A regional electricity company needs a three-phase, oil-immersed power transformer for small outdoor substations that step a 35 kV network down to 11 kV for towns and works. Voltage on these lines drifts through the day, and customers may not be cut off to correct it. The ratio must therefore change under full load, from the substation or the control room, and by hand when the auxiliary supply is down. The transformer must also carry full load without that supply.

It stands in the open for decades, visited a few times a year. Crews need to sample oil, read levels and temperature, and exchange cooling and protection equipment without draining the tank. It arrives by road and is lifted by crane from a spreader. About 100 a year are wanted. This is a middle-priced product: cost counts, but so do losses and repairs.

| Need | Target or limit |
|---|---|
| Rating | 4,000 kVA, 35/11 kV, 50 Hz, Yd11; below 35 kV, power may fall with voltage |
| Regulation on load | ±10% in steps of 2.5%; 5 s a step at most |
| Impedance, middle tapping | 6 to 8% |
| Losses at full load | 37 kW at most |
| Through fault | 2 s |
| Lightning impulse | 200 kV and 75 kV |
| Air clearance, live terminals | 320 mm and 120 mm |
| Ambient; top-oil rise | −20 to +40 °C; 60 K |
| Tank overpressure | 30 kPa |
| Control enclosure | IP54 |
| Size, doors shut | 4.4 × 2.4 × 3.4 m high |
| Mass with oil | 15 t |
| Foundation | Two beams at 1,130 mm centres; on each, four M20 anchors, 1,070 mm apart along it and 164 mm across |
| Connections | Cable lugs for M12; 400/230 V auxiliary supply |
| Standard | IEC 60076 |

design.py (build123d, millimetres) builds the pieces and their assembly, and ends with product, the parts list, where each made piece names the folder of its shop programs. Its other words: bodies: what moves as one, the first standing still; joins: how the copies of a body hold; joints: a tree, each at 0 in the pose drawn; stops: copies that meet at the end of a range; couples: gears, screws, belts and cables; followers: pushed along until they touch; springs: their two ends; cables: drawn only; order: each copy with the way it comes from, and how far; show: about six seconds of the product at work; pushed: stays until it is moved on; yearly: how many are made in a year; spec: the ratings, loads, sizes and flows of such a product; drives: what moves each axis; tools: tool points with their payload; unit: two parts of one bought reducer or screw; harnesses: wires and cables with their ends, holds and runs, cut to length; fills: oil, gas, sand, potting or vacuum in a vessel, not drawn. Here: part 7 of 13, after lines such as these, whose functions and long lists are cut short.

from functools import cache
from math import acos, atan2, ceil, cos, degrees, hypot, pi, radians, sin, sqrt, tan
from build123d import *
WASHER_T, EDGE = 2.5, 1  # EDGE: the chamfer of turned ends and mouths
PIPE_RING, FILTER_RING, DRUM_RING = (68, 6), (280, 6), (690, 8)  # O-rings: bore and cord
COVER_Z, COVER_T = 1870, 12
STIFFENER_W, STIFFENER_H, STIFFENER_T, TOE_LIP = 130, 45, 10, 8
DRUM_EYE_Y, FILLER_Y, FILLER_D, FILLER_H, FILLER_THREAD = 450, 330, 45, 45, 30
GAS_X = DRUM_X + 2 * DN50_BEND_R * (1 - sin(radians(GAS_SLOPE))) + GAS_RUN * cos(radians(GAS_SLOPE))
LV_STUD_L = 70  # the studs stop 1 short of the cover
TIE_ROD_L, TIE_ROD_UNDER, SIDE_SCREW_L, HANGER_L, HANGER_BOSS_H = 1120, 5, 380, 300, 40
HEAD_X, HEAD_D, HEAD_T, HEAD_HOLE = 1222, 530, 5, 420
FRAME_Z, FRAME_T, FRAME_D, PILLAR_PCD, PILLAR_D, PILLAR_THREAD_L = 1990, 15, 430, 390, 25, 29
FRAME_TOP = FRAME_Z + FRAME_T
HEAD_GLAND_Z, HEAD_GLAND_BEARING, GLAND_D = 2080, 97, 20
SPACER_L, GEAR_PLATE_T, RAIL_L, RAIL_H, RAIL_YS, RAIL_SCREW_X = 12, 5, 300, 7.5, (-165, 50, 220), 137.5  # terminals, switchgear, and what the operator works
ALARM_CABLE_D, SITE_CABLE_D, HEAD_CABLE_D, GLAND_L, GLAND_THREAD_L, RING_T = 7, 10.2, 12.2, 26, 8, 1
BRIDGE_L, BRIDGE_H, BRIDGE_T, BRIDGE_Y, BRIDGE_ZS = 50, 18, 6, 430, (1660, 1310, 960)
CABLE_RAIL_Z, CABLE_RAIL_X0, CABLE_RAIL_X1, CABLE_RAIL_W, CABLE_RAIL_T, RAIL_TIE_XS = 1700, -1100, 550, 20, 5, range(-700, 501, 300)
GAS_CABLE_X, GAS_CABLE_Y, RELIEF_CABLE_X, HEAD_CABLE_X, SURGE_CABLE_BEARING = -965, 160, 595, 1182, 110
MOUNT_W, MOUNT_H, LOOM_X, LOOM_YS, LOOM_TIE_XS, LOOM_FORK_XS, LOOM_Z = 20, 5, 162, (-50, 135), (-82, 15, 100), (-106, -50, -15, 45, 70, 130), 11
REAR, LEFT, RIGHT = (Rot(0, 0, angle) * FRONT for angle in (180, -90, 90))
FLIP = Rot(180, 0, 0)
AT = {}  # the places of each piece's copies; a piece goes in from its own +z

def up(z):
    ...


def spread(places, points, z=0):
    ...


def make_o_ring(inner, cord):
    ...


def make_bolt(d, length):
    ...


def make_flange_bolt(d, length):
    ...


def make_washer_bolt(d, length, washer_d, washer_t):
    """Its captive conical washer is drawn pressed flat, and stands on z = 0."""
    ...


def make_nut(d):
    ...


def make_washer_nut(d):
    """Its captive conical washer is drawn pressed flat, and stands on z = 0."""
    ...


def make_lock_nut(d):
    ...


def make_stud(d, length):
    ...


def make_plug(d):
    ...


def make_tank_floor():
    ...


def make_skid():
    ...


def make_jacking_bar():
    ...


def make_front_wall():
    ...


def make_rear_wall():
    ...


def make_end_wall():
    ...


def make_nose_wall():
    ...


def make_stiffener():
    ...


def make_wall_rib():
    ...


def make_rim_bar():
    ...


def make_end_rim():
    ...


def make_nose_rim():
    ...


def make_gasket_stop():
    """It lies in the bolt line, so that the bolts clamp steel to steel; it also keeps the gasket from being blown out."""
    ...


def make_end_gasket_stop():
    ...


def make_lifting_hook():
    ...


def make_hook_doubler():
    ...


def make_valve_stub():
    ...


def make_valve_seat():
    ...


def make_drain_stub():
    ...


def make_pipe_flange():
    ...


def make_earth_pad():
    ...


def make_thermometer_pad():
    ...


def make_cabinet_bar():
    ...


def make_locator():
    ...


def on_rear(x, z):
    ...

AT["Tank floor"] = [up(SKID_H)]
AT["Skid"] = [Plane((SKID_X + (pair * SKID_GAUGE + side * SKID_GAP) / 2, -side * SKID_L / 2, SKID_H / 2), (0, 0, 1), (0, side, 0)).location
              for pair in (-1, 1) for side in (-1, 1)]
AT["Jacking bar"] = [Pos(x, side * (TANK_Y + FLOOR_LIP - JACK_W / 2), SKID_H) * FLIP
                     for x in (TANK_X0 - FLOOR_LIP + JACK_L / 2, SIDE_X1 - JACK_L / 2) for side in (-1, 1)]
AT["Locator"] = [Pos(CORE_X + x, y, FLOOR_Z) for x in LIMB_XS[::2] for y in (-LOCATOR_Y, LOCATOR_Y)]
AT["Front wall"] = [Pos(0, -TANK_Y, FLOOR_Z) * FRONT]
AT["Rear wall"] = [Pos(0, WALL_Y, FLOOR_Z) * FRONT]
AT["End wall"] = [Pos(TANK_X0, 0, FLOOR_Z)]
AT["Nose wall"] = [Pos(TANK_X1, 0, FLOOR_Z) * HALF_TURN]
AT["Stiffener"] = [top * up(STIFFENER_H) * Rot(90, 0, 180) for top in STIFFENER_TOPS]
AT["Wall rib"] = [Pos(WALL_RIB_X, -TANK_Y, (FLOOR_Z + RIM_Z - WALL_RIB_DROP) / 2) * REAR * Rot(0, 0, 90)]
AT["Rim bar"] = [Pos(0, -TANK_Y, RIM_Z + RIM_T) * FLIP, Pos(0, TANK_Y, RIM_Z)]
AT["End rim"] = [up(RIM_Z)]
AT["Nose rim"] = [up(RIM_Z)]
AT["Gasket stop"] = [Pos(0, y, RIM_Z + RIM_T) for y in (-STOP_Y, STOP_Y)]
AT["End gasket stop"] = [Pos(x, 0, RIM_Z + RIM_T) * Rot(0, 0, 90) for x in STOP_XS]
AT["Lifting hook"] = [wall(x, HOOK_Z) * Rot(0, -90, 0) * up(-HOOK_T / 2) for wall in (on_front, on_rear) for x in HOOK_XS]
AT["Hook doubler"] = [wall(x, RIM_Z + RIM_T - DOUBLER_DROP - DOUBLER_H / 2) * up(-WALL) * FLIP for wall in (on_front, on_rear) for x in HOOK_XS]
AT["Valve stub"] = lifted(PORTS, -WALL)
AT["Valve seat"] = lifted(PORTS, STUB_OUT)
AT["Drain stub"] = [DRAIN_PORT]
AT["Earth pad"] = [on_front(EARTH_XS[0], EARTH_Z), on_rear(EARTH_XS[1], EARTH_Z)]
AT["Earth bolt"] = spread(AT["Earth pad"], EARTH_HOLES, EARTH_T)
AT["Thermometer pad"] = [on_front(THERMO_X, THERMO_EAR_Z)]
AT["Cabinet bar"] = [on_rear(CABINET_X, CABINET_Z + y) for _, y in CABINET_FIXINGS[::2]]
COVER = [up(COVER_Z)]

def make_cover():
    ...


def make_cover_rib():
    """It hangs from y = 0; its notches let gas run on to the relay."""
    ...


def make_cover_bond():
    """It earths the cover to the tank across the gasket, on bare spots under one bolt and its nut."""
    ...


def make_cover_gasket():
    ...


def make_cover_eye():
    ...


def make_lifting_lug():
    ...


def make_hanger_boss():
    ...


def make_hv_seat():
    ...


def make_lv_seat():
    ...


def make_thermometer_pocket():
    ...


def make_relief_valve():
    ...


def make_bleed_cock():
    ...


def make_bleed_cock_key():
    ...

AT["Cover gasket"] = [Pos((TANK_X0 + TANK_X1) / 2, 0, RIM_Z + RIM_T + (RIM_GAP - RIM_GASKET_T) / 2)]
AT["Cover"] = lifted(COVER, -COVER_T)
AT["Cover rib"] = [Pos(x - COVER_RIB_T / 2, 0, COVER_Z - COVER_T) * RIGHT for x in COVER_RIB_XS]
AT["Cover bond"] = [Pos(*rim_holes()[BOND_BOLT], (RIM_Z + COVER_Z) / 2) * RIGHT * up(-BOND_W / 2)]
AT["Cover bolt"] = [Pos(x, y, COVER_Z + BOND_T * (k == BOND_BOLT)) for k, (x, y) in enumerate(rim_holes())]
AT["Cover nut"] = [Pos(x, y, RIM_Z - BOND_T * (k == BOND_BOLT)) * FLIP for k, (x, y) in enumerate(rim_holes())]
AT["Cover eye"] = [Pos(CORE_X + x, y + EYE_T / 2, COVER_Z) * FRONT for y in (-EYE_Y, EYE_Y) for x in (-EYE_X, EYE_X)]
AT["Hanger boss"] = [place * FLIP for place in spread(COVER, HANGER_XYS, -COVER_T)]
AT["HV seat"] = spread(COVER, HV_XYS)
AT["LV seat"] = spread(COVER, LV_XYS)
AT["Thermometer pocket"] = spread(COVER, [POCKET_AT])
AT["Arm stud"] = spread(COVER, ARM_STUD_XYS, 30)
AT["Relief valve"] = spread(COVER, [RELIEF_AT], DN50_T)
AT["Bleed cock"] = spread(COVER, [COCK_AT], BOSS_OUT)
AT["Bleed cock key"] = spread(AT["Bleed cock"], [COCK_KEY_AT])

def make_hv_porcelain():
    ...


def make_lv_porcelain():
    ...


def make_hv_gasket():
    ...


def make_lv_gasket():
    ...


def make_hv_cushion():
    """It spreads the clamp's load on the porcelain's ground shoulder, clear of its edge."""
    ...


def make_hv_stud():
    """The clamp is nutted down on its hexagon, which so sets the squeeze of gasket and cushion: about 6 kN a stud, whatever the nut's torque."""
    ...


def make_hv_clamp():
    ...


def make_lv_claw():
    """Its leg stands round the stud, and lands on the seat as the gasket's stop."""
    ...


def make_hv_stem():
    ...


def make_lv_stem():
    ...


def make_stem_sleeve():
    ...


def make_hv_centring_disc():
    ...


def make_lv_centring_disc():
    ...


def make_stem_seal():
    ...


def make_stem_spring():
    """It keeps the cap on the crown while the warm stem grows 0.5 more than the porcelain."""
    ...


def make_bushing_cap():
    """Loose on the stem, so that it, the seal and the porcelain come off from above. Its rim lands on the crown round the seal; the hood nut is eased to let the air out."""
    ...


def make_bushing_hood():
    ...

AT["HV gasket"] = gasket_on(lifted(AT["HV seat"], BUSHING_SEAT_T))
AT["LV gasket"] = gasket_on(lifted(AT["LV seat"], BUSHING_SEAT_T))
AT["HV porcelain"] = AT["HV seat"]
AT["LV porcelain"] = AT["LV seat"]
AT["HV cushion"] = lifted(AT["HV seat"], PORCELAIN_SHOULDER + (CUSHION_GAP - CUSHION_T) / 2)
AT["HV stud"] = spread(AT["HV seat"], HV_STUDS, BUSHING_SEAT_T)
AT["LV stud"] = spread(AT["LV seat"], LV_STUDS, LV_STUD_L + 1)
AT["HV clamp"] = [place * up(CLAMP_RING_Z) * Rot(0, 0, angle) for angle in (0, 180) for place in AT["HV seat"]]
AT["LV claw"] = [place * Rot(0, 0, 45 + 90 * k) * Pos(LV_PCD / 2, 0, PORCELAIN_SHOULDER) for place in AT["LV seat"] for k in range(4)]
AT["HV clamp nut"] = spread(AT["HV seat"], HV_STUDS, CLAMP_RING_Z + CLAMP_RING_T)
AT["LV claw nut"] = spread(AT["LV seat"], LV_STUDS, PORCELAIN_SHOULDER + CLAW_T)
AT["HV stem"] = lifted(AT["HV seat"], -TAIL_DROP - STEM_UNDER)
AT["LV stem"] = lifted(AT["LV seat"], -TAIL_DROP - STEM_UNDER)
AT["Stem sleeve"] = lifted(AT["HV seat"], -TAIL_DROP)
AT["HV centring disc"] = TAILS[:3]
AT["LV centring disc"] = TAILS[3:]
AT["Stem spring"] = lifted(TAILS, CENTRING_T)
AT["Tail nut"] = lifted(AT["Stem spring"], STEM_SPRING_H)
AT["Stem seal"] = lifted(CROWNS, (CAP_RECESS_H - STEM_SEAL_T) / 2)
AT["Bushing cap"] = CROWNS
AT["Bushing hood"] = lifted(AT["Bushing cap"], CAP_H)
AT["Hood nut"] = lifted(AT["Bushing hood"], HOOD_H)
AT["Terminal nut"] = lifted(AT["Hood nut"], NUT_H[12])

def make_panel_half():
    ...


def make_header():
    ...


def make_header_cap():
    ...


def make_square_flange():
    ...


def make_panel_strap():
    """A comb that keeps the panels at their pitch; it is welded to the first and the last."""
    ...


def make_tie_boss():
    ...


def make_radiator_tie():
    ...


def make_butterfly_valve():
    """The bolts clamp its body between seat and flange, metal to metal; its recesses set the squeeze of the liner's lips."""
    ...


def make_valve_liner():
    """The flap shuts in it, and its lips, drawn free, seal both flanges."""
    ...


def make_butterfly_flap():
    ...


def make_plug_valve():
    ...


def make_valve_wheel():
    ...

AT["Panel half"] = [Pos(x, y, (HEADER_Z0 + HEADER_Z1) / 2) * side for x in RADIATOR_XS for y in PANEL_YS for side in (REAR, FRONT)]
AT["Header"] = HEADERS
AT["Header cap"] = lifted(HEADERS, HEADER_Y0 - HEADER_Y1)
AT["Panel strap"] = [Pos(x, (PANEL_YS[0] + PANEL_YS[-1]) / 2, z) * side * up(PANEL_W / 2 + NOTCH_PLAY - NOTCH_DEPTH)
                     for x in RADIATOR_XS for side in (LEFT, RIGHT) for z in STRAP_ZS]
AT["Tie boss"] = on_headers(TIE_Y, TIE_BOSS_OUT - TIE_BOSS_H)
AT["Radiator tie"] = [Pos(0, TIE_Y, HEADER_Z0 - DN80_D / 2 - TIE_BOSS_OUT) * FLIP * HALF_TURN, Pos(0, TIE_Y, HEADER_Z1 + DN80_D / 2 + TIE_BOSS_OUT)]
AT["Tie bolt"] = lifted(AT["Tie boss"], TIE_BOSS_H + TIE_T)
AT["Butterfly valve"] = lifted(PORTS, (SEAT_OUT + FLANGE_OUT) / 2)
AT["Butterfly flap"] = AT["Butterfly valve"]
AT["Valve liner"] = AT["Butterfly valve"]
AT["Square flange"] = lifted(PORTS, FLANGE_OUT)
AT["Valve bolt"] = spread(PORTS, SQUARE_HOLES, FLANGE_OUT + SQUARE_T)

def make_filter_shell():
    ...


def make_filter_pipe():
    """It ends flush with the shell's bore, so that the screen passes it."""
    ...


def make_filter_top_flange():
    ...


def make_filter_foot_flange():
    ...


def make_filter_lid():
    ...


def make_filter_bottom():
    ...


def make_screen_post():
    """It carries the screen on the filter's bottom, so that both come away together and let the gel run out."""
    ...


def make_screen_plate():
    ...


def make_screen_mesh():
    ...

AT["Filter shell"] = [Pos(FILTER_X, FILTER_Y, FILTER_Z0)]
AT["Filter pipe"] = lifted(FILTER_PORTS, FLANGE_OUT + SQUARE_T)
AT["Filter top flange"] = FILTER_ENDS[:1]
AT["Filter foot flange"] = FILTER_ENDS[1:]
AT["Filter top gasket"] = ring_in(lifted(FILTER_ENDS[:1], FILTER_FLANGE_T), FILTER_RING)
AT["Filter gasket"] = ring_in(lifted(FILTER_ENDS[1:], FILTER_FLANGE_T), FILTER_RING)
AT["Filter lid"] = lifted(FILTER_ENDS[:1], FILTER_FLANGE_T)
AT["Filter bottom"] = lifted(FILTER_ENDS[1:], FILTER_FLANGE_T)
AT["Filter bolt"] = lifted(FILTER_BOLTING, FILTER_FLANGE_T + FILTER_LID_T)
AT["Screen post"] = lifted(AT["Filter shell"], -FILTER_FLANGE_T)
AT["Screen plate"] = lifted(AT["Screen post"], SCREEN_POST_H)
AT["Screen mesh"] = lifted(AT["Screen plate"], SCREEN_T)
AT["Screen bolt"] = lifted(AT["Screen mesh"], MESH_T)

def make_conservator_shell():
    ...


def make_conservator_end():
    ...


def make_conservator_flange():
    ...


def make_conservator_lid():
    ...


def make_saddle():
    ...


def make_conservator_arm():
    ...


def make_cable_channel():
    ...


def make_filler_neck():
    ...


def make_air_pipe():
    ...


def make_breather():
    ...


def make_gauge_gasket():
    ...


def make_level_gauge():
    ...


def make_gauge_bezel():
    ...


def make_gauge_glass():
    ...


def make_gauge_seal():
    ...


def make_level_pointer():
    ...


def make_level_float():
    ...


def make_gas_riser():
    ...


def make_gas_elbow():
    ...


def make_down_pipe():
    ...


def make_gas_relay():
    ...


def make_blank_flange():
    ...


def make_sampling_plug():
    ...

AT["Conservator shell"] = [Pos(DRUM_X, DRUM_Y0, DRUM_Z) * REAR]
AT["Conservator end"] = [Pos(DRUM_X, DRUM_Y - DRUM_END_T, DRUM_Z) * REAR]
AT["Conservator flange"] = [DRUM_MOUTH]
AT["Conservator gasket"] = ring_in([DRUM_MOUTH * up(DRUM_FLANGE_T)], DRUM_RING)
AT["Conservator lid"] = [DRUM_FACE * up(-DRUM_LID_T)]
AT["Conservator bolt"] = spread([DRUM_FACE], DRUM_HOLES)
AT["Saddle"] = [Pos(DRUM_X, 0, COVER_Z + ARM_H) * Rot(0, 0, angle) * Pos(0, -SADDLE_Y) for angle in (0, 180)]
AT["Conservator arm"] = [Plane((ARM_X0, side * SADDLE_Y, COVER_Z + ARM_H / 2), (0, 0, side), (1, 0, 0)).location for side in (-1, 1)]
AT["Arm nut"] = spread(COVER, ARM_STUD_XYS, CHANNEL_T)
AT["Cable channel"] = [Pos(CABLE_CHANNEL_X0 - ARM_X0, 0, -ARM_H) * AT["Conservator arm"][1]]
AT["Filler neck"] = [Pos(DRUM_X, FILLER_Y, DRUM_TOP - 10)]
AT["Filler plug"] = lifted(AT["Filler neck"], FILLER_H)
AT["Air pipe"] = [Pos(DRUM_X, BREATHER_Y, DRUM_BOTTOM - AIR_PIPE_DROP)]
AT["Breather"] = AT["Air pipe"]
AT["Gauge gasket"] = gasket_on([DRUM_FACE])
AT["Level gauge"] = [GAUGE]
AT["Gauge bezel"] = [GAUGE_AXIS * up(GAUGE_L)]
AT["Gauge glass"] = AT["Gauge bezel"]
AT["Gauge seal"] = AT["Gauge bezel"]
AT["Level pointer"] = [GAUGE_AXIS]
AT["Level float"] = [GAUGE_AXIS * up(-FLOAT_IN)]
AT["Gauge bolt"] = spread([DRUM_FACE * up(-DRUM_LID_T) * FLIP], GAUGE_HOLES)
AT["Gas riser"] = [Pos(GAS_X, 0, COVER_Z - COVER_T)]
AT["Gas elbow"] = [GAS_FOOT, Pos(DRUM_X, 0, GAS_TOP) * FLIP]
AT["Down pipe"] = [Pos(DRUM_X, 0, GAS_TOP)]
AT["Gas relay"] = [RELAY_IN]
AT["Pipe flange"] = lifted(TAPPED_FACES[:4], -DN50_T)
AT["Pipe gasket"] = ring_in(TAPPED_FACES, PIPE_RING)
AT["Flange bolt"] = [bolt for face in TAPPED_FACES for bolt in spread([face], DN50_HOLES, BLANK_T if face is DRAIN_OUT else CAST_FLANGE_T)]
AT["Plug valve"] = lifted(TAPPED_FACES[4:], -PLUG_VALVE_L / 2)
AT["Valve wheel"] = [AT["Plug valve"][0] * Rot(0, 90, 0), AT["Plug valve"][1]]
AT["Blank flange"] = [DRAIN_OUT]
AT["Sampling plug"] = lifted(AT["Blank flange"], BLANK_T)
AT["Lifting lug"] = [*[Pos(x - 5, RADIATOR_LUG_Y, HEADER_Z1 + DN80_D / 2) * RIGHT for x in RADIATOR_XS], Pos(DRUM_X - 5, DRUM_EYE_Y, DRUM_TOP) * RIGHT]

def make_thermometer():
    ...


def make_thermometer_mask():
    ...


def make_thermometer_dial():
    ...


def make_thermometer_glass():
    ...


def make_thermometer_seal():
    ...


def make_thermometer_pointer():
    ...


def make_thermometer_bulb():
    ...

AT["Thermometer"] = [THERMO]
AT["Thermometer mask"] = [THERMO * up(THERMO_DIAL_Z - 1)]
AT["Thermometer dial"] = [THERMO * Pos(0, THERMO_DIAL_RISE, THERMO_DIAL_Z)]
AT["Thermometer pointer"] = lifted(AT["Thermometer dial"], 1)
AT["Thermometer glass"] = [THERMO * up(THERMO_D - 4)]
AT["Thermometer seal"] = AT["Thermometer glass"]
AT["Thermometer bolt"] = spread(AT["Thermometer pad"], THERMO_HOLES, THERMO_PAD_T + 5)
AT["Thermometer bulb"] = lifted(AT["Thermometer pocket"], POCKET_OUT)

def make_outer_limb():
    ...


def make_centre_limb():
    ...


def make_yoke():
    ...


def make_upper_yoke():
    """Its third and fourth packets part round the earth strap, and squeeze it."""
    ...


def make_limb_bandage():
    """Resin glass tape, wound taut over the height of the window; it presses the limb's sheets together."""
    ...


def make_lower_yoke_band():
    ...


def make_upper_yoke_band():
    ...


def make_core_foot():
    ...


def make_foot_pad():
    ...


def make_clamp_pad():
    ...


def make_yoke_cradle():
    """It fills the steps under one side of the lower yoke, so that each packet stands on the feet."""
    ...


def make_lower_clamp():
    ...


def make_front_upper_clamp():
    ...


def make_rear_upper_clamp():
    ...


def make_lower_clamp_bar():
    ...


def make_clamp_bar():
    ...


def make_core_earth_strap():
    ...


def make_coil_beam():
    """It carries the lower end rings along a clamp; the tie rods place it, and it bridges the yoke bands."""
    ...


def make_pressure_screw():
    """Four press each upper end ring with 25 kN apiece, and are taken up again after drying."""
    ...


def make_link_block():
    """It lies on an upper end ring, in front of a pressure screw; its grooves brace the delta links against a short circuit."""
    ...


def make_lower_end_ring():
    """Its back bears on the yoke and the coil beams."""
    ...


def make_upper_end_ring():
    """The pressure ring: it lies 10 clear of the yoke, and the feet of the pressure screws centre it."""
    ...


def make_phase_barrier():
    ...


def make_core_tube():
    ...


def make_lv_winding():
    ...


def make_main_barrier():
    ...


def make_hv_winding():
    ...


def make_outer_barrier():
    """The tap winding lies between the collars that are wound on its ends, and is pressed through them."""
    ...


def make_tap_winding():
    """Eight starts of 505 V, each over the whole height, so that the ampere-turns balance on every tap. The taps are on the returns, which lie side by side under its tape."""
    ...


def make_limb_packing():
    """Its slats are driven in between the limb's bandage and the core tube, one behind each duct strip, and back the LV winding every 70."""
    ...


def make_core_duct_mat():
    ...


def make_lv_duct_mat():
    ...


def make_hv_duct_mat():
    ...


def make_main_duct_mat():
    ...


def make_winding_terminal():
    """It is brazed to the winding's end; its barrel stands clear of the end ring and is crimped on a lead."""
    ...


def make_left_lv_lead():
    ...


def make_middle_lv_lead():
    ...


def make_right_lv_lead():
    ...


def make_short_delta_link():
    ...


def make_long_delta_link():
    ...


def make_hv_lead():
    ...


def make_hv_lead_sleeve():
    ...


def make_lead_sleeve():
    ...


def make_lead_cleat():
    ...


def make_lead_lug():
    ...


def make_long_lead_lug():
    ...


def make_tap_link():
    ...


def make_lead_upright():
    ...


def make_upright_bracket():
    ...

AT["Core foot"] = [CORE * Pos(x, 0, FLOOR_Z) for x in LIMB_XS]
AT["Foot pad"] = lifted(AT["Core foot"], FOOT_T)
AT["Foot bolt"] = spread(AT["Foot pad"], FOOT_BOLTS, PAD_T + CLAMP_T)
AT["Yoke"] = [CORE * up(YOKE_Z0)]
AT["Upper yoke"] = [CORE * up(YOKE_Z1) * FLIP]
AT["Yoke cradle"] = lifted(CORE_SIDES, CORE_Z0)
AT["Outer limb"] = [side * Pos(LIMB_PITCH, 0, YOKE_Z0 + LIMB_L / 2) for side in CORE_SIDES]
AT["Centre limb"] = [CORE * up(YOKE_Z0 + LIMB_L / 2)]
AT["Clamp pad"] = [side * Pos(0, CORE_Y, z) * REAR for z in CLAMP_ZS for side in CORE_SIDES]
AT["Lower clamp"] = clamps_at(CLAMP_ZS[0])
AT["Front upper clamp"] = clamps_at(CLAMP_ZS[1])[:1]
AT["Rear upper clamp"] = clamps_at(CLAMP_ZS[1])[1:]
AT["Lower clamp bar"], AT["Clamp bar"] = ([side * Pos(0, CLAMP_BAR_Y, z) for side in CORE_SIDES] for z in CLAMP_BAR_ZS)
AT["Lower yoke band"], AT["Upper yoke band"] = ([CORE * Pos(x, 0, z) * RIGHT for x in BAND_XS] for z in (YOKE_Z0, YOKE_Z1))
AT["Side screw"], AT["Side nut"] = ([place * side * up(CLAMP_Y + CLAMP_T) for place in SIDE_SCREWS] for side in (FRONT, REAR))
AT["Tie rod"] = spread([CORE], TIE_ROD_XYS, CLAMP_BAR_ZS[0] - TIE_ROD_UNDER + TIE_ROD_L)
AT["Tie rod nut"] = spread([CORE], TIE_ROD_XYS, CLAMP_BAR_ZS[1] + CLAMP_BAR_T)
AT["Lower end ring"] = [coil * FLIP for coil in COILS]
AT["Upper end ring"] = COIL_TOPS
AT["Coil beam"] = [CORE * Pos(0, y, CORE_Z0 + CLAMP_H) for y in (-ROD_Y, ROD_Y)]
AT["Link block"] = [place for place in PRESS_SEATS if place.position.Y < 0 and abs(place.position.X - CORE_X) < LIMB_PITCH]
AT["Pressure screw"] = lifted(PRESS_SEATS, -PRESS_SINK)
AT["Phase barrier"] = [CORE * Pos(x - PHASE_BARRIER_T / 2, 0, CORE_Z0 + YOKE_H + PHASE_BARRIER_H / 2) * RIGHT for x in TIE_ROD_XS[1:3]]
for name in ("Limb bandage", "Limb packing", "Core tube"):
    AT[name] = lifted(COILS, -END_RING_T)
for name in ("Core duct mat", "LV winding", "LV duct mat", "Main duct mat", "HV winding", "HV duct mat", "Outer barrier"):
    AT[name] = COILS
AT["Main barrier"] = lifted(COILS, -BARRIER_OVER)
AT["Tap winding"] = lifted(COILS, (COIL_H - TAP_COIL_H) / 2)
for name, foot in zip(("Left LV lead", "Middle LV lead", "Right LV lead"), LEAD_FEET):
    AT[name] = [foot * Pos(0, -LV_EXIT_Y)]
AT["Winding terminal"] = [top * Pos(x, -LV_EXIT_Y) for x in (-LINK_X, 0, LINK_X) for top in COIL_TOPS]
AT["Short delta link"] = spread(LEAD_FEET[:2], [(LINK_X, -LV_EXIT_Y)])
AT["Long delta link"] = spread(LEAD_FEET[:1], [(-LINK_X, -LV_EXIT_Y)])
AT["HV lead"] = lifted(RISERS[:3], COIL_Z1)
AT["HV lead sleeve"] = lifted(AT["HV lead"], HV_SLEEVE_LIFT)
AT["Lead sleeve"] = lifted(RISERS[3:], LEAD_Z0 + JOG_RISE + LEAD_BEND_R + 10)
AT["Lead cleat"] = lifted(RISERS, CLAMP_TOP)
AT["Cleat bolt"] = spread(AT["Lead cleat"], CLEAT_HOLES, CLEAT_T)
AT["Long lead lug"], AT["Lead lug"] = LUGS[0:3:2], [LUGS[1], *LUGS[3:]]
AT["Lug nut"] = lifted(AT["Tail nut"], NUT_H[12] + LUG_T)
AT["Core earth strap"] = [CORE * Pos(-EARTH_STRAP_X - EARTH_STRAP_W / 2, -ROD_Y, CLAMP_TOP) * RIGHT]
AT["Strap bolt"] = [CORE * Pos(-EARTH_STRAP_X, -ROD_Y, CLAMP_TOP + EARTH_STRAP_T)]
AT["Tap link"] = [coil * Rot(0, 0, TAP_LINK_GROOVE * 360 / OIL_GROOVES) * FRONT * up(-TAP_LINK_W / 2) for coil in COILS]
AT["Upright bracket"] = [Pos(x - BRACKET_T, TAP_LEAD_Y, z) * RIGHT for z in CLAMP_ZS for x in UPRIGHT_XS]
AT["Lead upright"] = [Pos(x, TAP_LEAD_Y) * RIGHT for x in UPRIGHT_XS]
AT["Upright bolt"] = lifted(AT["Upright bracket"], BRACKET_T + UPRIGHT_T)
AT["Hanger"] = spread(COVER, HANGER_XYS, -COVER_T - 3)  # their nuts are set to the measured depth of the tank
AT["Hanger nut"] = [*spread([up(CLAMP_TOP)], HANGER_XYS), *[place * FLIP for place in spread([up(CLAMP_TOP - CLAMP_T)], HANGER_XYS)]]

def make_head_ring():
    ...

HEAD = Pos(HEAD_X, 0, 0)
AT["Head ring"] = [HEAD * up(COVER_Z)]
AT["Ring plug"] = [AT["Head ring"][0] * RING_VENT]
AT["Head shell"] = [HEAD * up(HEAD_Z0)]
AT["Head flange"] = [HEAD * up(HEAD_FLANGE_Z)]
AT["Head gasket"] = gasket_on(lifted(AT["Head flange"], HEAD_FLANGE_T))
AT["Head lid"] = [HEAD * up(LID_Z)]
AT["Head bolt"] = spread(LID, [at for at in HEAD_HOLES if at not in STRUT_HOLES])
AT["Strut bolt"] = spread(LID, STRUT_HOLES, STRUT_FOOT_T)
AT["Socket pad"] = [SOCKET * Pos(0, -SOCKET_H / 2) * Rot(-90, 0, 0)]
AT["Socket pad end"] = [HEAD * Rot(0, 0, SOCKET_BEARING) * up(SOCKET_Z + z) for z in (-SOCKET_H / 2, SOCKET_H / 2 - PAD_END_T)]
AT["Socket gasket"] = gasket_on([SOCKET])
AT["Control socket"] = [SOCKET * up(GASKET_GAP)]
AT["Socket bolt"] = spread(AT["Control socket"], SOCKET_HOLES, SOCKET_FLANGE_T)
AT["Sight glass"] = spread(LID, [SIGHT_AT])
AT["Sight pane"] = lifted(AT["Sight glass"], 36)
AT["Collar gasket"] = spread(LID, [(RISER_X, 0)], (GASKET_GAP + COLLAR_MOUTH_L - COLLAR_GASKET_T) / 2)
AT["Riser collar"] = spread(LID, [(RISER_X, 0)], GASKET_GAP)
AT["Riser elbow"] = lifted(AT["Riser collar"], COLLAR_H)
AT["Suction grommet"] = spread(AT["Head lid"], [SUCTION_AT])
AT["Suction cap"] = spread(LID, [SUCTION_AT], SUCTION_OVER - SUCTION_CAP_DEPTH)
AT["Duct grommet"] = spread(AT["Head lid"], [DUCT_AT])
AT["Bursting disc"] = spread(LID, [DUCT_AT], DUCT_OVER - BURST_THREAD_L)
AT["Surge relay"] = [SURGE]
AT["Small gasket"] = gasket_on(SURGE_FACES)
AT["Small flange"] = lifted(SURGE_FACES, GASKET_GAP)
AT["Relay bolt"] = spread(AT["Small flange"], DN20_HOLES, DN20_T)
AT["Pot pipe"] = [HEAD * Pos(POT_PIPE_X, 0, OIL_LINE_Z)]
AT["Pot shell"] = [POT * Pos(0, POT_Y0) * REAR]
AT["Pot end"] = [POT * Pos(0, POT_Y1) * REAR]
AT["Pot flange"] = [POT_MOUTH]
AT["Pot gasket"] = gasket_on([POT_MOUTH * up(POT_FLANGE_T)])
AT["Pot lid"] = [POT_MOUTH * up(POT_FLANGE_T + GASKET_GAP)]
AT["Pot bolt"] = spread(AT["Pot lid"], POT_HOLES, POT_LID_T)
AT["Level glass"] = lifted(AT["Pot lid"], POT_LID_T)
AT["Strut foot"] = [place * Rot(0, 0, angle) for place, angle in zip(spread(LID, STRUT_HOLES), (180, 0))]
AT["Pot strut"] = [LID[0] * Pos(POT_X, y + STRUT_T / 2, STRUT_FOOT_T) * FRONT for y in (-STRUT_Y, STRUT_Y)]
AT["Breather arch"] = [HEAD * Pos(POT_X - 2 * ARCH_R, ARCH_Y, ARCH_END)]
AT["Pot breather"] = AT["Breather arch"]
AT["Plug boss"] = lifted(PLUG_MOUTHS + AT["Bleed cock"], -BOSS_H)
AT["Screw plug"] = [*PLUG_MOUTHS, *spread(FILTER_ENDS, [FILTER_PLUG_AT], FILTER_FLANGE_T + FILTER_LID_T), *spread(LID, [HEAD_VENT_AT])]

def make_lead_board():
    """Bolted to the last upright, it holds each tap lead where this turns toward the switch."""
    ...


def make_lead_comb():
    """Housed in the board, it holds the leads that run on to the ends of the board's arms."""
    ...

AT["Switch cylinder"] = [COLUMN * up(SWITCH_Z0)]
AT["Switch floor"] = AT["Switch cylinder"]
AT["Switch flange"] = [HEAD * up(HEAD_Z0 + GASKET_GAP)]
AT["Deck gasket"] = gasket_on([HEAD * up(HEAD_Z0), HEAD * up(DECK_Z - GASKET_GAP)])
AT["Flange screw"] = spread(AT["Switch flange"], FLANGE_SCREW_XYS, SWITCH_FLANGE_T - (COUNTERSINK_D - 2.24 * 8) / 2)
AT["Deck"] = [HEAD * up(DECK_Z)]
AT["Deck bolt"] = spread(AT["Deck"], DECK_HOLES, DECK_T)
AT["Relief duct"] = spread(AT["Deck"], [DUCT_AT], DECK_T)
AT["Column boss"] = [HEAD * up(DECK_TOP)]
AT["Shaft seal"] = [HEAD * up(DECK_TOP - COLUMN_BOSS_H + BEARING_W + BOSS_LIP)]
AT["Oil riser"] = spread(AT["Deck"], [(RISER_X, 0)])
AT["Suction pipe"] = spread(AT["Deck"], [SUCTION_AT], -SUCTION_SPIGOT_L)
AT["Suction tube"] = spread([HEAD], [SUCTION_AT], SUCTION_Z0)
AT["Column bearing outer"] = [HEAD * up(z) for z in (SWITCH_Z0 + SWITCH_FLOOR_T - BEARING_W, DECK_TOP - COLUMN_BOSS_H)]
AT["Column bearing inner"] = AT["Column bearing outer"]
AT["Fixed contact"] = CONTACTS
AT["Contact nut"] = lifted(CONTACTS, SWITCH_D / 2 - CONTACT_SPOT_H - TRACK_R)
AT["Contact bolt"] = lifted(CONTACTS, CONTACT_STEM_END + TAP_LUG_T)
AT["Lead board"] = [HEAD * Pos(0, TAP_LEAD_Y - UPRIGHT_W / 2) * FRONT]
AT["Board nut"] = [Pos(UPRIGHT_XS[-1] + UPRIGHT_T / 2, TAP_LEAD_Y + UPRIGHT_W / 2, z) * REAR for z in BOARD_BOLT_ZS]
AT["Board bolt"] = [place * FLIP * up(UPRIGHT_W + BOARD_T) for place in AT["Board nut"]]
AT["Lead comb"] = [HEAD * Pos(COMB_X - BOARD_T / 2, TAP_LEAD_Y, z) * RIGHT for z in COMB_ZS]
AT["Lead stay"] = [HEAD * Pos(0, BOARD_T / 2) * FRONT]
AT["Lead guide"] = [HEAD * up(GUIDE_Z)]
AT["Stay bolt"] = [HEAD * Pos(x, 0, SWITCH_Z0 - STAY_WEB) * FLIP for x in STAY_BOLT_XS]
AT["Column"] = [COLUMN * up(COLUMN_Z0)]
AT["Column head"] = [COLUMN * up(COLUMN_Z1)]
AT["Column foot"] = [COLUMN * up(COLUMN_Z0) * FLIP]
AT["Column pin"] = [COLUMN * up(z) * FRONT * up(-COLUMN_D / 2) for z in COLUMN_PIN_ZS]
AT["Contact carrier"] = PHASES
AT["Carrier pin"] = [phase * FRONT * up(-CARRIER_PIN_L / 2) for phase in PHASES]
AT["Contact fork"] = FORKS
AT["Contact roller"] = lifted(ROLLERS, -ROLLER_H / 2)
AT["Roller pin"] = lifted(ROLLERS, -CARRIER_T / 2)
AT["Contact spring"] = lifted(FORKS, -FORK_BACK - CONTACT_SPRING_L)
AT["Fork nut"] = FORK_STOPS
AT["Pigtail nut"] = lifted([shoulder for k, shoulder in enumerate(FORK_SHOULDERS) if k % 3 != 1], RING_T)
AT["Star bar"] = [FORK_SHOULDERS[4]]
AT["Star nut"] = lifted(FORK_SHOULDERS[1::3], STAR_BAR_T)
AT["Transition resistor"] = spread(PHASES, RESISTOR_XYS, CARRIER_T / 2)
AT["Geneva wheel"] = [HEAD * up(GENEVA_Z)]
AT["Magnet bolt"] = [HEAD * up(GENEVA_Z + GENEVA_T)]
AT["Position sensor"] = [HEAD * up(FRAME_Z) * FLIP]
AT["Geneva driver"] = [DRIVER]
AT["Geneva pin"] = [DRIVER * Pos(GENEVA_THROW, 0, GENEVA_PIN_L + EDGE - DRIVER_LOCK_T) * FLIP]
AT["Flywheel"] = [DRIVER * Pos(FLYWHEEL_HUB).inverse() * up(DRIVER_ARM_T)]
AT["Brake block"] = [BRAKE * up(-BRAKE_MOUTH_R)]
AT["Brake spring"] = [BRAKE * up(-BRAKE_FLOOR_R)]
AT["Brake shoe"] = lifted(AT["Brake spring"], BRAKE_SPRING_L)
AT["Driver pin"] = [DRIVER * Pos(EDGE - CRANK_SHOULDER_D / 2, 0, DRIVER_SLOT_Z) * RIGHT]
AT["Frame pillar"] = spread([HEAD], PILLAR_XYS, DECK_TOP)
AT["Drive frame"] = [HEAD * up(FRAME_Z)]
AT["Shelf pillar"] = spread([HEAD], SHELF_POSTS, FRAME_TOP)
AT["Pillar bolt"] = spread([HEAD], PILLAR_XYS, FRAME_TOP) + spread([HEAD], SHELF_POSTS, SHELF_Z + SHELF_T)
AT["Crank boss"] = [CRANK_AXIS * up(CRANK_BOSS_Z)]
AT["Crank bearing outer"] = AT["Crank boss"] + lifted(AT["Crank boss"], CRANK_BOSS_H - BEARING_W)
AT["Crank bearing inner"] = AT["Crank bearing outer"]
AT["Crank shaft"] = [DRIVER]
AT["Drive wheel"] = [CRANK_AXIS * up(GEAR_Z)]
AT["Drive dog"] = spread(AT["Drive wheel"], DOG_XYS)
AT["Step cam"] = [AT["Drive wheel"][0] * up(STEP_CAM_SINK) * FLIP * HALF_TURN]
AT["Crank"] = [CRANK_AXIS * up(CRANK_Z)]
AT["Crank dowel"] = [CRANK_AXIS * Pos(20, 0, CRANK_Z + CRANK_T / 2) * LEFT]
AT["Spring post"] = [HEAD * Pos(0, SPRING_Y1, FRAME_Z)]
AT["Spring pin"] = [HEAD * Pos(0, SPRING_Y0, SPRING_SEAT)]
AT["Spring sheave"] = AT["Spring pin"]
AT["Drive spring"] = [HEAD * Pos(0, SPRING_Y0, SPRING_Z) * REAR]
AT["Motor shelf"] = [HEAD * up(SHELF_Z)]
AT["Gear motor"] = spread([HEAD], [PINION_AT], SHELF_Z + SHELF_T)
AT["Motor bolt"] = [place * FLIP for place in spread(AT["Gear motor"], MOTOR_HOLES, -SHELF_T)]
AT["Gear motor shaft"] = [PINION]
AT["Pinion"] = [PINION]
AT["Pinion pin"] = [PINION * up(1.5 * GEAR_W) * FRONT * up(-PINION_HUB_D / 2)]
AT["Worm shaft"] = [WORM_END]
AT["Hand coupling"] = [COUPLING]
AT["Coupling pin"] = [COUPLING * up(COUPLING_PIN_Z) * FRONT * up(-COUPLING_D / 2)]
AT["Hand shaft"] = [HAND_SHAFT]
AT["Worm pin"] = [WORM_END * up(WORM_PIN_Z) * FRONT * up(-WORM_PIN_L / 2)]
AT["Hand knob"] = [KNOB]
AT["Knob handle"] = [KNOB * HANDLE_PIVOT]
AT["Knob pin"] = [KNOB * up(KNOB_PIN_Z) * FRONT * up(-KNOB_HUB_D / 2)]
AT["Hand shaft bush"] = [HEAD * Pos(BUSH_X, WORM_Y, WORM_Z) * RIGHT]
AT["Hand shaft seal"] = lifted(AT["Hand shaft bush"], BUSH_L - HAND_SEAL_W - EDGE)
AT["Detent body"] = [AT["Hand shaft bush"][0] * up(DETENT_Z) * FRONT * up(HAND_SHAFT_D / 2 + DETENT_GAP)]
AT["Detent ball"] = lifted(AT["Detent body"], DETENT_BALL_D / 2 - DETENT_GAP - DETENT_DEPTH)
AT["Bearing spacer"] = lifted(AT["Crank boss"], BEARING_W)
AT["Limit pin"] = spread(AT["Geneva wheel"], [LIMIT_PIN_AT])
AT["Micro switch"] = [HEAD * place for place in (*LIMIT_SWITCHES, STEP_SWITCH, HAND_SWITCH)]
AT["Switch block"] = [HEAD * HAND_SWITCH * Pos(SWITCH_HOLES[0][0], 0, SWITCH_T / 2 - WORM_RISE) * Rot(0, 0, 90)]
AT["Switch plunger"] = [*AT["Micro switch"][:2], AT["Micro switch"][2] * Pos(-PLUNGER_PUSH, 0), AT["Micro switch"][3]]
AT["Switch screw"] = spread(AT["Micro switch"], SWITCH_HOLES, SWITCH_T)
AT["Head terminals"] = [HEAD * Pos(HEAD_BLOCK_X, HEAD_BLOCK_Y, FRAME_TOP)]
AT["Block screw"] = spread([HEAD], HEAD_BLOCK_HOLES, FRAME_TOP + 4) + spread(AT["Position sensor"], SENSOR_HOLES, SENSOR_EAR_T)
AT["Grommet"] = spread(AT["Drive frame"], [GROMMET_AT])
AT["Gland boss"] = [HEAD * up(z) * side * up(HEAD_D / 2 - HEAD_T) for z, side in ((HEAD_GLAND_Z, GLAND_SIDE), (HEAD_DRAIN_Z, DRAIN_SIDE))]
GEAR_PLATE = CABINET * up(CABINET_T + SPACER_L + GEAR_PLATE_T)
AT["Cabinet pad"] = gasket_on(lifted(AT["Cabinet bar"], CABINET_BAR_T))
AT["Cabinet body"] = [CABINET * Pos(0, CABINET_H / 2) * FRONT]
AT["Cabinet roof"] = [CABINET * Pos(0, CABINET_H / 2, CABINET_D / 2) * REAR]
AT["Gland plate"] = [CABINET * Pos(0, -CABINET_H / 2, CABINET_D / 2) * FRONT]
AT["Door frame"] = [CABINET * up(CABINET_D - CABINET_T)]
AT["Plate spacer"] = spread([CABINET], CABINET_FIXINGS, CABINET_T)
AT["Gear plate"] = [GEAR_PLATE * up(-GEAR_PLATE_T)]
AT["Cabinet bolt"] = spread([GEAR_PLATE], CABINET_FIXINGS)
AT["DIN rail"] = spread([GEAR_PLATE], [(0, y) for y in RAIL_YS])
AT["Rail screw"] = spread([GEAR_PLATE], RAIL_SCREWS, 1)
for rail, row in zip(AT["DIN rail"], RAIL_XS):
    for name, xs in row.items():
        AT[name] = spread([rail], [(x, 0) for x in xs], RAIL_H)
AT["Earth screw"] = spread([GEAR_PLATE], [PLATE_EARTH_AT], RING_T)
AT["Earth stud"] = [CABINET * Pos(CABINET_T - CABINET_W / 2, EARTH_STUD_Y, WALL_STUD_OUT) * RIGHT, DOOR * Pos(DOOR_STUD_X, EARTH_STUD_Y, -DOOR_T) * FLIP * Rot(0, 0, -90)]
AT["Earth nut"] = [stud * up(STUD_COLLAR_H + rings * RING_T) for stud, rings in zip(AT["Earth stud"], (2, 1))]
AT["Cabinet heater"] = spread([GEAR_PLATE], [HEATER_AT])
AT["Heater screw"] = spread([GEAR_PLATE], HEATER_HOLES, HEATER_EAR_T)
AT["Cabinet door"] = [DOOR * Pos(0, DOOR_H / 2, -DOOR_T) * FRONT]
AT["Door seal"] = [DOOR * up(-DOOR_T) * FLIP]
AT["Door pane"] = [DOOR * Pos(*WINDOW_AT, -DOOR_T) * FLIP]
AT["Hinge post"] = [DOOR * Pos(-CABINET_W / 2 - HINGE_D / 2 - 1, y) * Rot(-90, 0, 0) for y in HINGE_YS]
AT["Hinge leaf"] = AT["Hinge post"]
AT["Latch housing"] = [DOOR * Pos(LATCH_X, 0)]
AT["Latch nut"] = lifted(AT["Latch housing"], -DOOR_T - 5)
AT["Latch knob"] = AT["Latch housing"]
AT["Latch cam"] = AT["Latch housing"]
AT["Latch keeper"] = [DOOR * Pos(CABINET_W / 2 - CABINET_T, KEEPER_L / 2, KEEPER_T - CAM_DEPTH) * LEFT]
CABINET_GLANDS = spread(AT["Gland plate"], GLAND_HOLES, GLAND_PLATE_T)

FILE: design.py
AT["Tie bridge"] = [
    *[on_rear(x, z) * up(STIFFENER_H) for x in (RELIEF_CABLE_X, HEAD_CABLE_X) for z in BRIDGE_ZS],
    Pos(GAS_X, GAS_CABLE_Y, COVER_Z) * Rot(0, 0, 90), *spread(COVER, [(GAS_CABLE_X, BRIDGE_Y), (RELIEF_CABLE_X, -35), (RELIEF_CABLE_X, BRIDGE_Y), (HEAD_CABLE_X, BRIDGE_Y)]),
    HEAD * Rot(0, 0, SURGE_CABLE_BEARING) * Pos(HEAD_D / 2, 0, HEAD_GLAND_Z) * RIGHT]
AT["Cable rail"] = [on_rear((CABLE_RAIL_X0 + CABLE_RAIL_X1) / 2, CABLE_RAIL_Z) * up(STIFFENER_H)]
AT["Alarm gland"] = [CABINET_GLANDS[k] for k in (0, 4, 5)]
AT["Control gland"] = [AT["Gland boss"][0] * up(GLAND_THREAD_L), CABINET_GLANDS[1]]
AT["Site gland"] = CABINET_GLANDS[2:4]
AT["Breather drain"] = [CABINET_GLANDS[-1], AT["Gland boss"][1] * up(GLAND_THREAD_L)]
AT["Loom mount"] = [GEAR_PLATE * Pos(x, y) * Rot(0, 0, 90) for y in LOOM_YS for x in LOOM_TIE_XS] + [GEAR_PLATE * Pos(LOOM_X, RAIL_YS[1] - 2 * MOUNT_W)]
AT["Head mount"] = [*spread([HEAD], [(-90, 80), (35, 75)], FRAME_TOP), HEAD * Pos(120, 0, FRAME_Z) * FLIP]

# ---------------------------------------------------------------- assembly

if __name__ == "__main__":
    assembly = Compound(children=[
        AT["Tank floor"][0] * make_tank_floor(),  # Tank floor-1
        *[place * make_skid() for place in AT["Skid"]],  # Skid
        *[place * make_jacking_bar() for place in AT["Jacking bar"]],  # Jacking bar
        *[place * make_locator() for place in AT["Locator"]],  # Locator
        AT["Front wall"][0] * make_front_wall(),  # Front wall-1
        AT["Rear wall"][0] * make_rear_wall(),  # Rear wall-1
        AT["End wall"][0] * make_end_wall(),  # End wall-1
        AT["Nose wall"][0] * make_nose_wall(),  # Nose wall-1
        *[place * make_stiffener() for place in AT["Stiffener"]],  # Stiffener
        AT["Wall rib"][0] * make_wall_rib(),  # Wall rib-1
        *[place * make_rim_bar() for place in AT["Rim bar"]],  # Rim bar
        AT["End rim"][0] * make_end_rim(),  # End rim-1
        AT["Nose rim"][0] * make_nose_rim(),  # Nose rim-1
        *[place * make_gasket_stop() for place in AT["Gasket stop"]],  # Gasket stop
        *[place * make_end_gasket_stop() for place in AT["End gasket stop"]],  # End gasket stop
        *[place * make_lifting_hook() for place in AT["Lifting hook"]],  # Lifting hook
        *[place * make_hook_doubler() for place in AT["Hook doubler"]],  # Hook doubler
        *[place * make_valve_stub() for place in AT["Valve stub"]],  # Valve stub
        *[place * make_valve_seat() for place in AT["Valve seat"]],  # Valve seat
        AT["Drain stub"][0] * make_drain_stub(),  # Drain stub-1
        *[place * make_earth_pad() for place in AT["Earth pad"]],  # Earth pad
        *[place * make_washer_bolt(12, 20, 24, WASHER_T) for place in AT["Earth bolt"]],  # Earth bolt
        AT["Thermometer pad"][0] * make_thermometer_pad(),  # Thermometer pad-1
        *[place * make_cabinet_bar() for place in AT["Cabinet bar"]],  # Cabinet bar
        AT["Cover gasket"][0] * make_cover_gasket(),  # Cover gasket-1
        AT["Cover"][0] * make_cover(),  # Cover-1
        *[place * make_cover_rib() for place in AT["Cover rib"]],  # Cover rib
        AT["Cover bond"][0] * make_cover_bond(),  # Cover bond-1
        *[place * make_bolt(16, 60) for place in AT["Cover bolt"]],  # Cover bolt
        *[place * make_nut(16) for place in AT["Cover nut"]],  # Cover nut
        *[place * make_cover_eye() for place in AT["Cover eye"]],  # Cover eye
        *[place * make_hanger_boss() for place in AT["Hanger boss"]],  # Hanger boss
        *[place * make_hv_seat() for place in AT["HV seat"]],  # HV seat
        *[place * make_lv_seat() for place in AT["LV seat"]],  # LV seat
        AT["Thermometer pocket"][0] * make_thermometer_pocket(),  # Thermometer pocket-1
        *[place * make_stud(16, 40) for place in AT["Arm stud"]],  # Arm stud
        AT["Relief valve"][0] * make_relief_valve(),  # Relief valve-1
        AT["Bleed cock"][0] * make_bleed_cock(),  # Bleed cock-1
        AT["Bleed cock key"][0] * make_bleed_cock_key(),  # Bleed cock key-1
        *[place * make_hv_gasket() for place in AT["HV gasket"]],  # HV gasket
        *[place * make_lv_gasket() for place in AT["LV gasket"]],  # LV gasket

        *[place * make_hv_porcelain() for place in AT["HV porcelain"]],  # HV porcelain
        *[place * make_lv_porcelain() for place in AT["LV porcelain"]],  # LV porcelain
        *[place * make_hv_cushion() for place in AT["HV cushion"]],  # HV cushion
        *[place * make_hv_stud() for place in AT["HV stud"]],  # HV stud
        *[place * make_stud(10, LV_STUD_L) for place in AT["LV stud"]],  # LV stud
        *[place * make_hv_clamp() for place in AT["HV clamp"]],  # HV clamp
        *[place * make_lv_claw() for place in AT["LV claw"]],  # LV claw
        *[place * make_nut(12) for place in AT["HV clamp nut"]],  # HV clamp nut
        *[place * make_nut(10) for place in AT["LV claw nut"]],  # LV claw nut
        *[place * make_hv_stem() for place in AT["HV stem"]],  # HV stem
        *[place * make_lv_stem() for place in AT["LV stem"]],  # LV stem
        *[place * make_stem_sleeve() for place in AT["Stem sleeve"]],  # Stem sleeve
        *[place * make_hv_centring_disc() for place in AT["HV centring disc"]],  # HV centring disc
        *[place * make_lv_centring_disc() for place in AT["LV centring disc"]],  # LV centring disc
        *[place * make_stem_spring() for place in AT["Stem spring"]],  # Stem spring
        *[place * make_nut(12) for place in AT["Tail nut"]],  # Tail nut
        *[place * make_stem_seal() for place in AT["Stem seal"]],  # Stem seal
        *[place * make_bushing_cap() for place in AT["Bushing cap"]],  # Bushing cap
        *[place * make_bushing_hood() for place in AT["Bushing hood"]],  # Bushing hood
        *[place * make_nut(12) for place in AT["Hood nut"]],  # Hood nut
        *[place * make_washer_nut(12) for place in AT["Terminal nut"]],  # Terminal nut
        *[place * make_panel_half() for place in AT["Panel half"]],  # Panel half
        *[place * make_header() for place in AT["Header"]],  # Header
        *[place * make_header_cap() for place in AT["Header cap"]],  # Header cap
        *[place * make_panel_strap() for place in AT["Panel strap"]],  # Panel strap
        *[place * make_tie_boss() for place in AT["Tie boss"]],  # Tie boss
        *[place * make_radiator_tie() for place in AT["Radiator tie"]],  # Radiator tie
        *[place * make_bolt(8, 16) for place in AT["Tie bolt"]],  # Tie bolt
        *[place * make_butterfly_valve() for place in AT["Butterfly valve"]],  # Butterfly valve
        *[place * make_butterfly_flap() for place in AT["Butterfly flap"]],  # Butterfly flap
        *[place * make_valve_liner() for place in AT["Valve liner"]],  # Valve liner
        *[place * make_square_flange() for place in AT["Square flange"]],  # Square flange
        *[place * make_bolt(16, 80) for place in AT["Valve bolt"]],  # Valve bolt
        AT["Filter shell"][0] * make_filter_shell(),  # Filter shell-1
        *[place * make_filter_pipe() for place in AT["Filter pipe"]],  # Filter pipe
        AT["Filter top flange"][0] * make_filter_top_flange(),  # Filter top flange-1
        AT["Filter foot flange"][0] * make_filter_foot_flange(),  # Filter foot flange-1
        AT["Filter gasket"][0] * make_o_ring(*FILTER_RING),  # Filter gasket-1
        AT["Filter top gasket"][0] * make_o_ring(*FILTER_RING),  # Filter top gasket-1
        AT["Filter lid"][0] * make_filter_lid(),  # Filter lid-1
        AT["Filter bottom"][0] * make_filter_bottom(),  # Filter bottom-1
        *[place * make_bolt(12, 30) for place in AT["Filter bolt"]],  # Filter bolt
        AT["Screen post"][0] * make_screen_post(),  # Screen post-1
        AT["Screen plate"][0] * make_screen_plate(),  # Screen plate-1
        AT["Screen mesh"][0] * make_screen_mesh(),  # Screen mesh-1
        AT["Screen bolt"][0] * make_bolt(8, 20),  # Screen bolt-1
        AT["Conservator shell"][0] * make_conservator_shell(),  # Conservator shell-1
        AT["Conservator end"][0] * make_conservator_end(),  # Conservator end-1
        AT["Conservator flange"][0] * make_conservator_flange(),  # Conservator flange-1
        AT["Conservator gasket"][0] * make_o_ring(*DRUM_RING),  # Conservator gasket-1
        AT["Conservator lid"][0] * make_conservator_lid(),  # Conservator lid-1
        *[place * make_bolt(12, 30) for place in AT["Conservator bolt"]],  # Conservator bolt
        *[place * make_saddle() for place in AT["Saddle"]],  # Saddle
        *[place * make_conservator_arm() for place in AT["Conservator arm"]],  # Conservator arm
        *[place * make_nut(16) for place in AT["Arm nut"]],  # Arm nut
        AT["Cable channel"][0] * make_cable_channel(),  # Cable channel-1
        AT["Filler neck"][0] * make_filler_neck(),  # Filler neck-1
        AT["Filler plug"][0] * make_plug(FILLER_THREAD),  # Filler plug-1
        AT["Air pipe"][0] * make_air_pipe(),  # Air pipe-1
        AT["Breather"][0] * make_breather(),  # Breather-1
        AT["Gauge gasket"][0] * make_gauge_gasket(),  # Gauge gasket-1
        AT["Level gauge"][0] * make_level_gauge(),  # Level gauge-1
        AT["Gauge bezel"][0] * make_gauge_bezel(),  # Gauge bezel-1
        AT["Gauge glass"][0] * make_gauge_glass(),  # Gauge glass-1
        AT["Gauge seal"][0] * make_gauge_seal(),  # Gauge seal-1
        AT["Level pointer"][0] * make_level_pointer(),  # Level pointer-1
        AT["Level float"][0] * make_level_float(),  # Level float-1
        *[place * make_bolt(8, 25) for place in AT["Gauge bolt"]],  # Gauge bolt
        AT["Gas riser"][0] * make_gas_riser(),  # Gas riser-1
        *[place * make_gas_elbow() for place in AT["Gas elbow"]],  # Gas elbow
        AT["Down pipe"][0] * make_down_pipe(),  # Down pipe-1
        AT["Gas relay"][0] * make_gas_relay(),  # Gas relay-1
        *[place * make_pipe_flange() for place in AT["Pipe flange"]],  # Pipe flange
        *[place * make_o_ring(*PIPE_RING) for place in AT["Pipe gasket"]],  # Pipe gasket
        *[place * make_bolt(12, 30) for place in AT["Flange bolt"]],  # Flange bolt
        *[place * make_plug_valve() for place in AT["Plug valve"]],  # Plug valve
        *[place * make_valve_wheel() for place in AT["Valve wheel"]],  # Valve wheel
        AT["Blank flange"][0] * make_blank_flange(),  # Blank flange-1
        AT["Sampling plug"][0] * make_sampling_plug(),  # Sampling plug-1
        *[place * make_lifting_lug() for place in AT["Lifting lug"]],  # Lifting lug
        AT["Thermometer"][0] * make_thermometer(),  # Thermometer-1
        AT["Thermometer mask"][0] * make_thermometer_mask(),  # Thermometer mask-1
        AT["Thermometer dial"][0] * make_thermometer_dial(),  # Thermometer dial-1
        AT["Thermometer pointer"][0] * make_thermometer_pointer(),  # Thermometer pointer-1
        AT["Thermometer glass"][0] * make_thermometer_glass(),  # Thermometer glass-1
        AT["Thermometer seal"][0] * make_thermometer_seal(),  # Thermometer seal-1
        *[place * make_bolt(8, 16) for place in AT["Thermometer bolt"]],  # Thermometer bolt
        AT["Thermometer bulb"][0] * make_thermometer_bulb(),  # Thermometer bulb-1
        *[place * make_core_foot() for place in AT["Core foot"]],  # Core foot
        *[place * make_foot_pad() for place in AT["Foot pad"]],  # Foot pad
        *[place * make_flange_bolt(16, 35) for place in AT["Foot bolt"]],  # Foot bolt
        AT["Yoke"][0] * make_yoke(),  # Yoke-1
        AT["Upper yoke"][0] * make_upper_yoke(),  # Upper yoke-1
        *[place * make_outer_limb() for place in AT["Outer limb"]],  # Outer limb
        AT["Centre limb"][0] * make_centre_limb(),  # Centre limb-1
        *[place * make_limb_bandage() for place in AT["Limb bandage"]],  # Limb bandage
        *[place * make_limb_packing() for place in AT["Limb packing"]],  # Limb packing
        *[place * make_clamp_pad() for place in AT["Clamp pad"]],  # Clamp pad
        *[place * make_yoke_cradle() for place in AT["Yoke cradle"]],  # Yoke cradle
        *[place * make_lower_clamp() for place in AT["Lower clamp"]],  # Lower clamp
        AT["Front upper clamp"][0] * make_front_upper_clamp(),  # Front upper clamp-1
        AT["Rear upper clamp"][0] * make_rear_upper_clamp(),  # Rear upper clamp-1
        *[place * make_lower_clamp_bar() for place in AT["Lower clamp bar"]],  # Lower clamp bar
        *[place * make_clamp_bar() for place in AT["Clamp bar"]],  # Clamp bar
        *[place * make_bolt(24, SIDE_SCREW_L) for place in AT["Side screw"]],  # Side screw
        *[place * make_lock_nut(24) for place in AT["Side nut"]],  # Side nut
        *[place * make_lower_yoke_band() for place in AT["Lower yoke band"]],  # Lower yoke band
        *[place * make_upper_yoke_band() for place in AT["Upper yoke band"]],  # Upper yoke band
        *[place * make_stud(20, TIE_ROD_L) for place in AT["Tie rod"]],  # Tie rod
        *[place * make_lock_nut(20) for place in AT["Tie rod nut"]],  # Tie rod nut
        *[place * make_coil_beam() for place in AT["Coil beam"]],  # Coil beam
        *[place * make_pressure_screw() for place in AT["Pressure screw"]],  # Pressure screw
        *[place * make_link_block() for place in AT["Link block"]],  # Link block
        *[place * make_lower_end_ring() for place in AT["Lower end ring"]],  # Lower end ring
        *[place * make_upper_end_ring() for place in AT["Upper end ring"]],  # Upper end ring
        *[place * make_phase_barrier() for place in AT["Phase barrier"]],  # Phase barrier
        *[place * make_core_tube() for place in AT["Core tube"]],  # Core tube
        *[place * make_lv_winding() for place in AT["LV winding"]],  # LV winding
        *[place * make_main_barrier() for place in AT["Main barrier"]],  # Main barrier
        *[place * make_hv_winding() for place in AT["HV winding"]],  # HV winding
        *[place * make_outer_barrier() for place in AT["Outer barrier"]],  # Outer barrier
        *[place * make_tap_winding() for place in AT["Tap winding"]],  # Tap winding
        *[place * make_core_duct_mat() for place in AT["Core duct mat"]],  # Core duct mat

        *[place * make_lv_duct_mat() for place in AT["LV duct mat"]],  # LV duct mat
        *[place * make_hv_duct_mat() for place in AT["HV duct mat"]],  # HV duct mat
        *[place * make_main_duct_mat() for place in AT["Main duct mat"]],  # Main duct mat
        AT["Left LV lead"][0] * make_left_lv_lead(),  # Left LV lead-1
        AT["Middle LV lead"][0] * make_middle_lv_lead(),  # Middle LV lead-1
        AT["Right LV lead"][0] * make_right_lv_lead(),  # Right LV lead-1
        *[place * make_winding_terminal() for place in AT["Winding terminal"]],  # Winding terminal
        *[place * make_short_delta_link() for place in AT["Short delta link"]],  # Short delta link
        AT["Long delta link"][0] * make_long_delta_link(),  # Long delta link-1
        *[place * make_hv_lead() for place in AT["HV lead"]],  # HV lead
        *[place * make_hv_lead_sleeve() for place in AT["HV lead sleeve"]],  # HV lead sleeve
        *[place * make_lead_sleeve() for place in AT["Lead sleeve"]],  # Lead sleeve
        *[place * make_lead_cleat() for place in AT["Lead cleat"]],  # Lead cleat
        *[place * make_flange_bolt(10, 35) for place in AT["Cleat bolt"]],  # Cleat bolt
        *[place * make_lead_lug() for place in AT["Lead lug"]],  # Lead lug
        *[place * make_long_lead_lug() for place in AT["Long lead lug"]],  # Long lead lug
        *[place * make_washer_nut(12) for place in AT["Lug nut"]],  # Lug nut
        AT["Core earth strap"][0] * make_core_earth_strap(),  # Core earth strap-1
        AT["Strap bolt"][0] * make_flange_bolt(10, 16),  # Strap bolt-1
        *[place * make_tap_link() for place in AT["Tap link"]],  # Tap link
        *[place * make_upright_bracket() for place in AT["Upright bracket"]],  # Upright bracket
        *[place * make_lead_upright() for place in AT["Lead upright"]],  # Lead upright
        *[place * make_flange_bolt(10, 40) for place in AT["Upright bolt"]],  # Upright bolt
        AT["Lead board"][0] * make_lead_board(),  # Lead board-1
        *[place * make_lead_comb() for place in AT["Lead comb"]],  # Lead comb
        *[place * make_bolt(10, 90) for place in AT["Board bolt"]],  # Board bolt
        *[place * make_nut(10) for place in AT["Board nut"]],  # Board nut
        *[place * make_stud(24, HANGER_L) for place in AT["Hanger"]],  # Hanger
        *[place * make_lock_nut(24) for place in AT["Hanger nut"]],  # Hanger nut
        AT["Head ring"][0] * make_head_ring(),  # Head ring-1
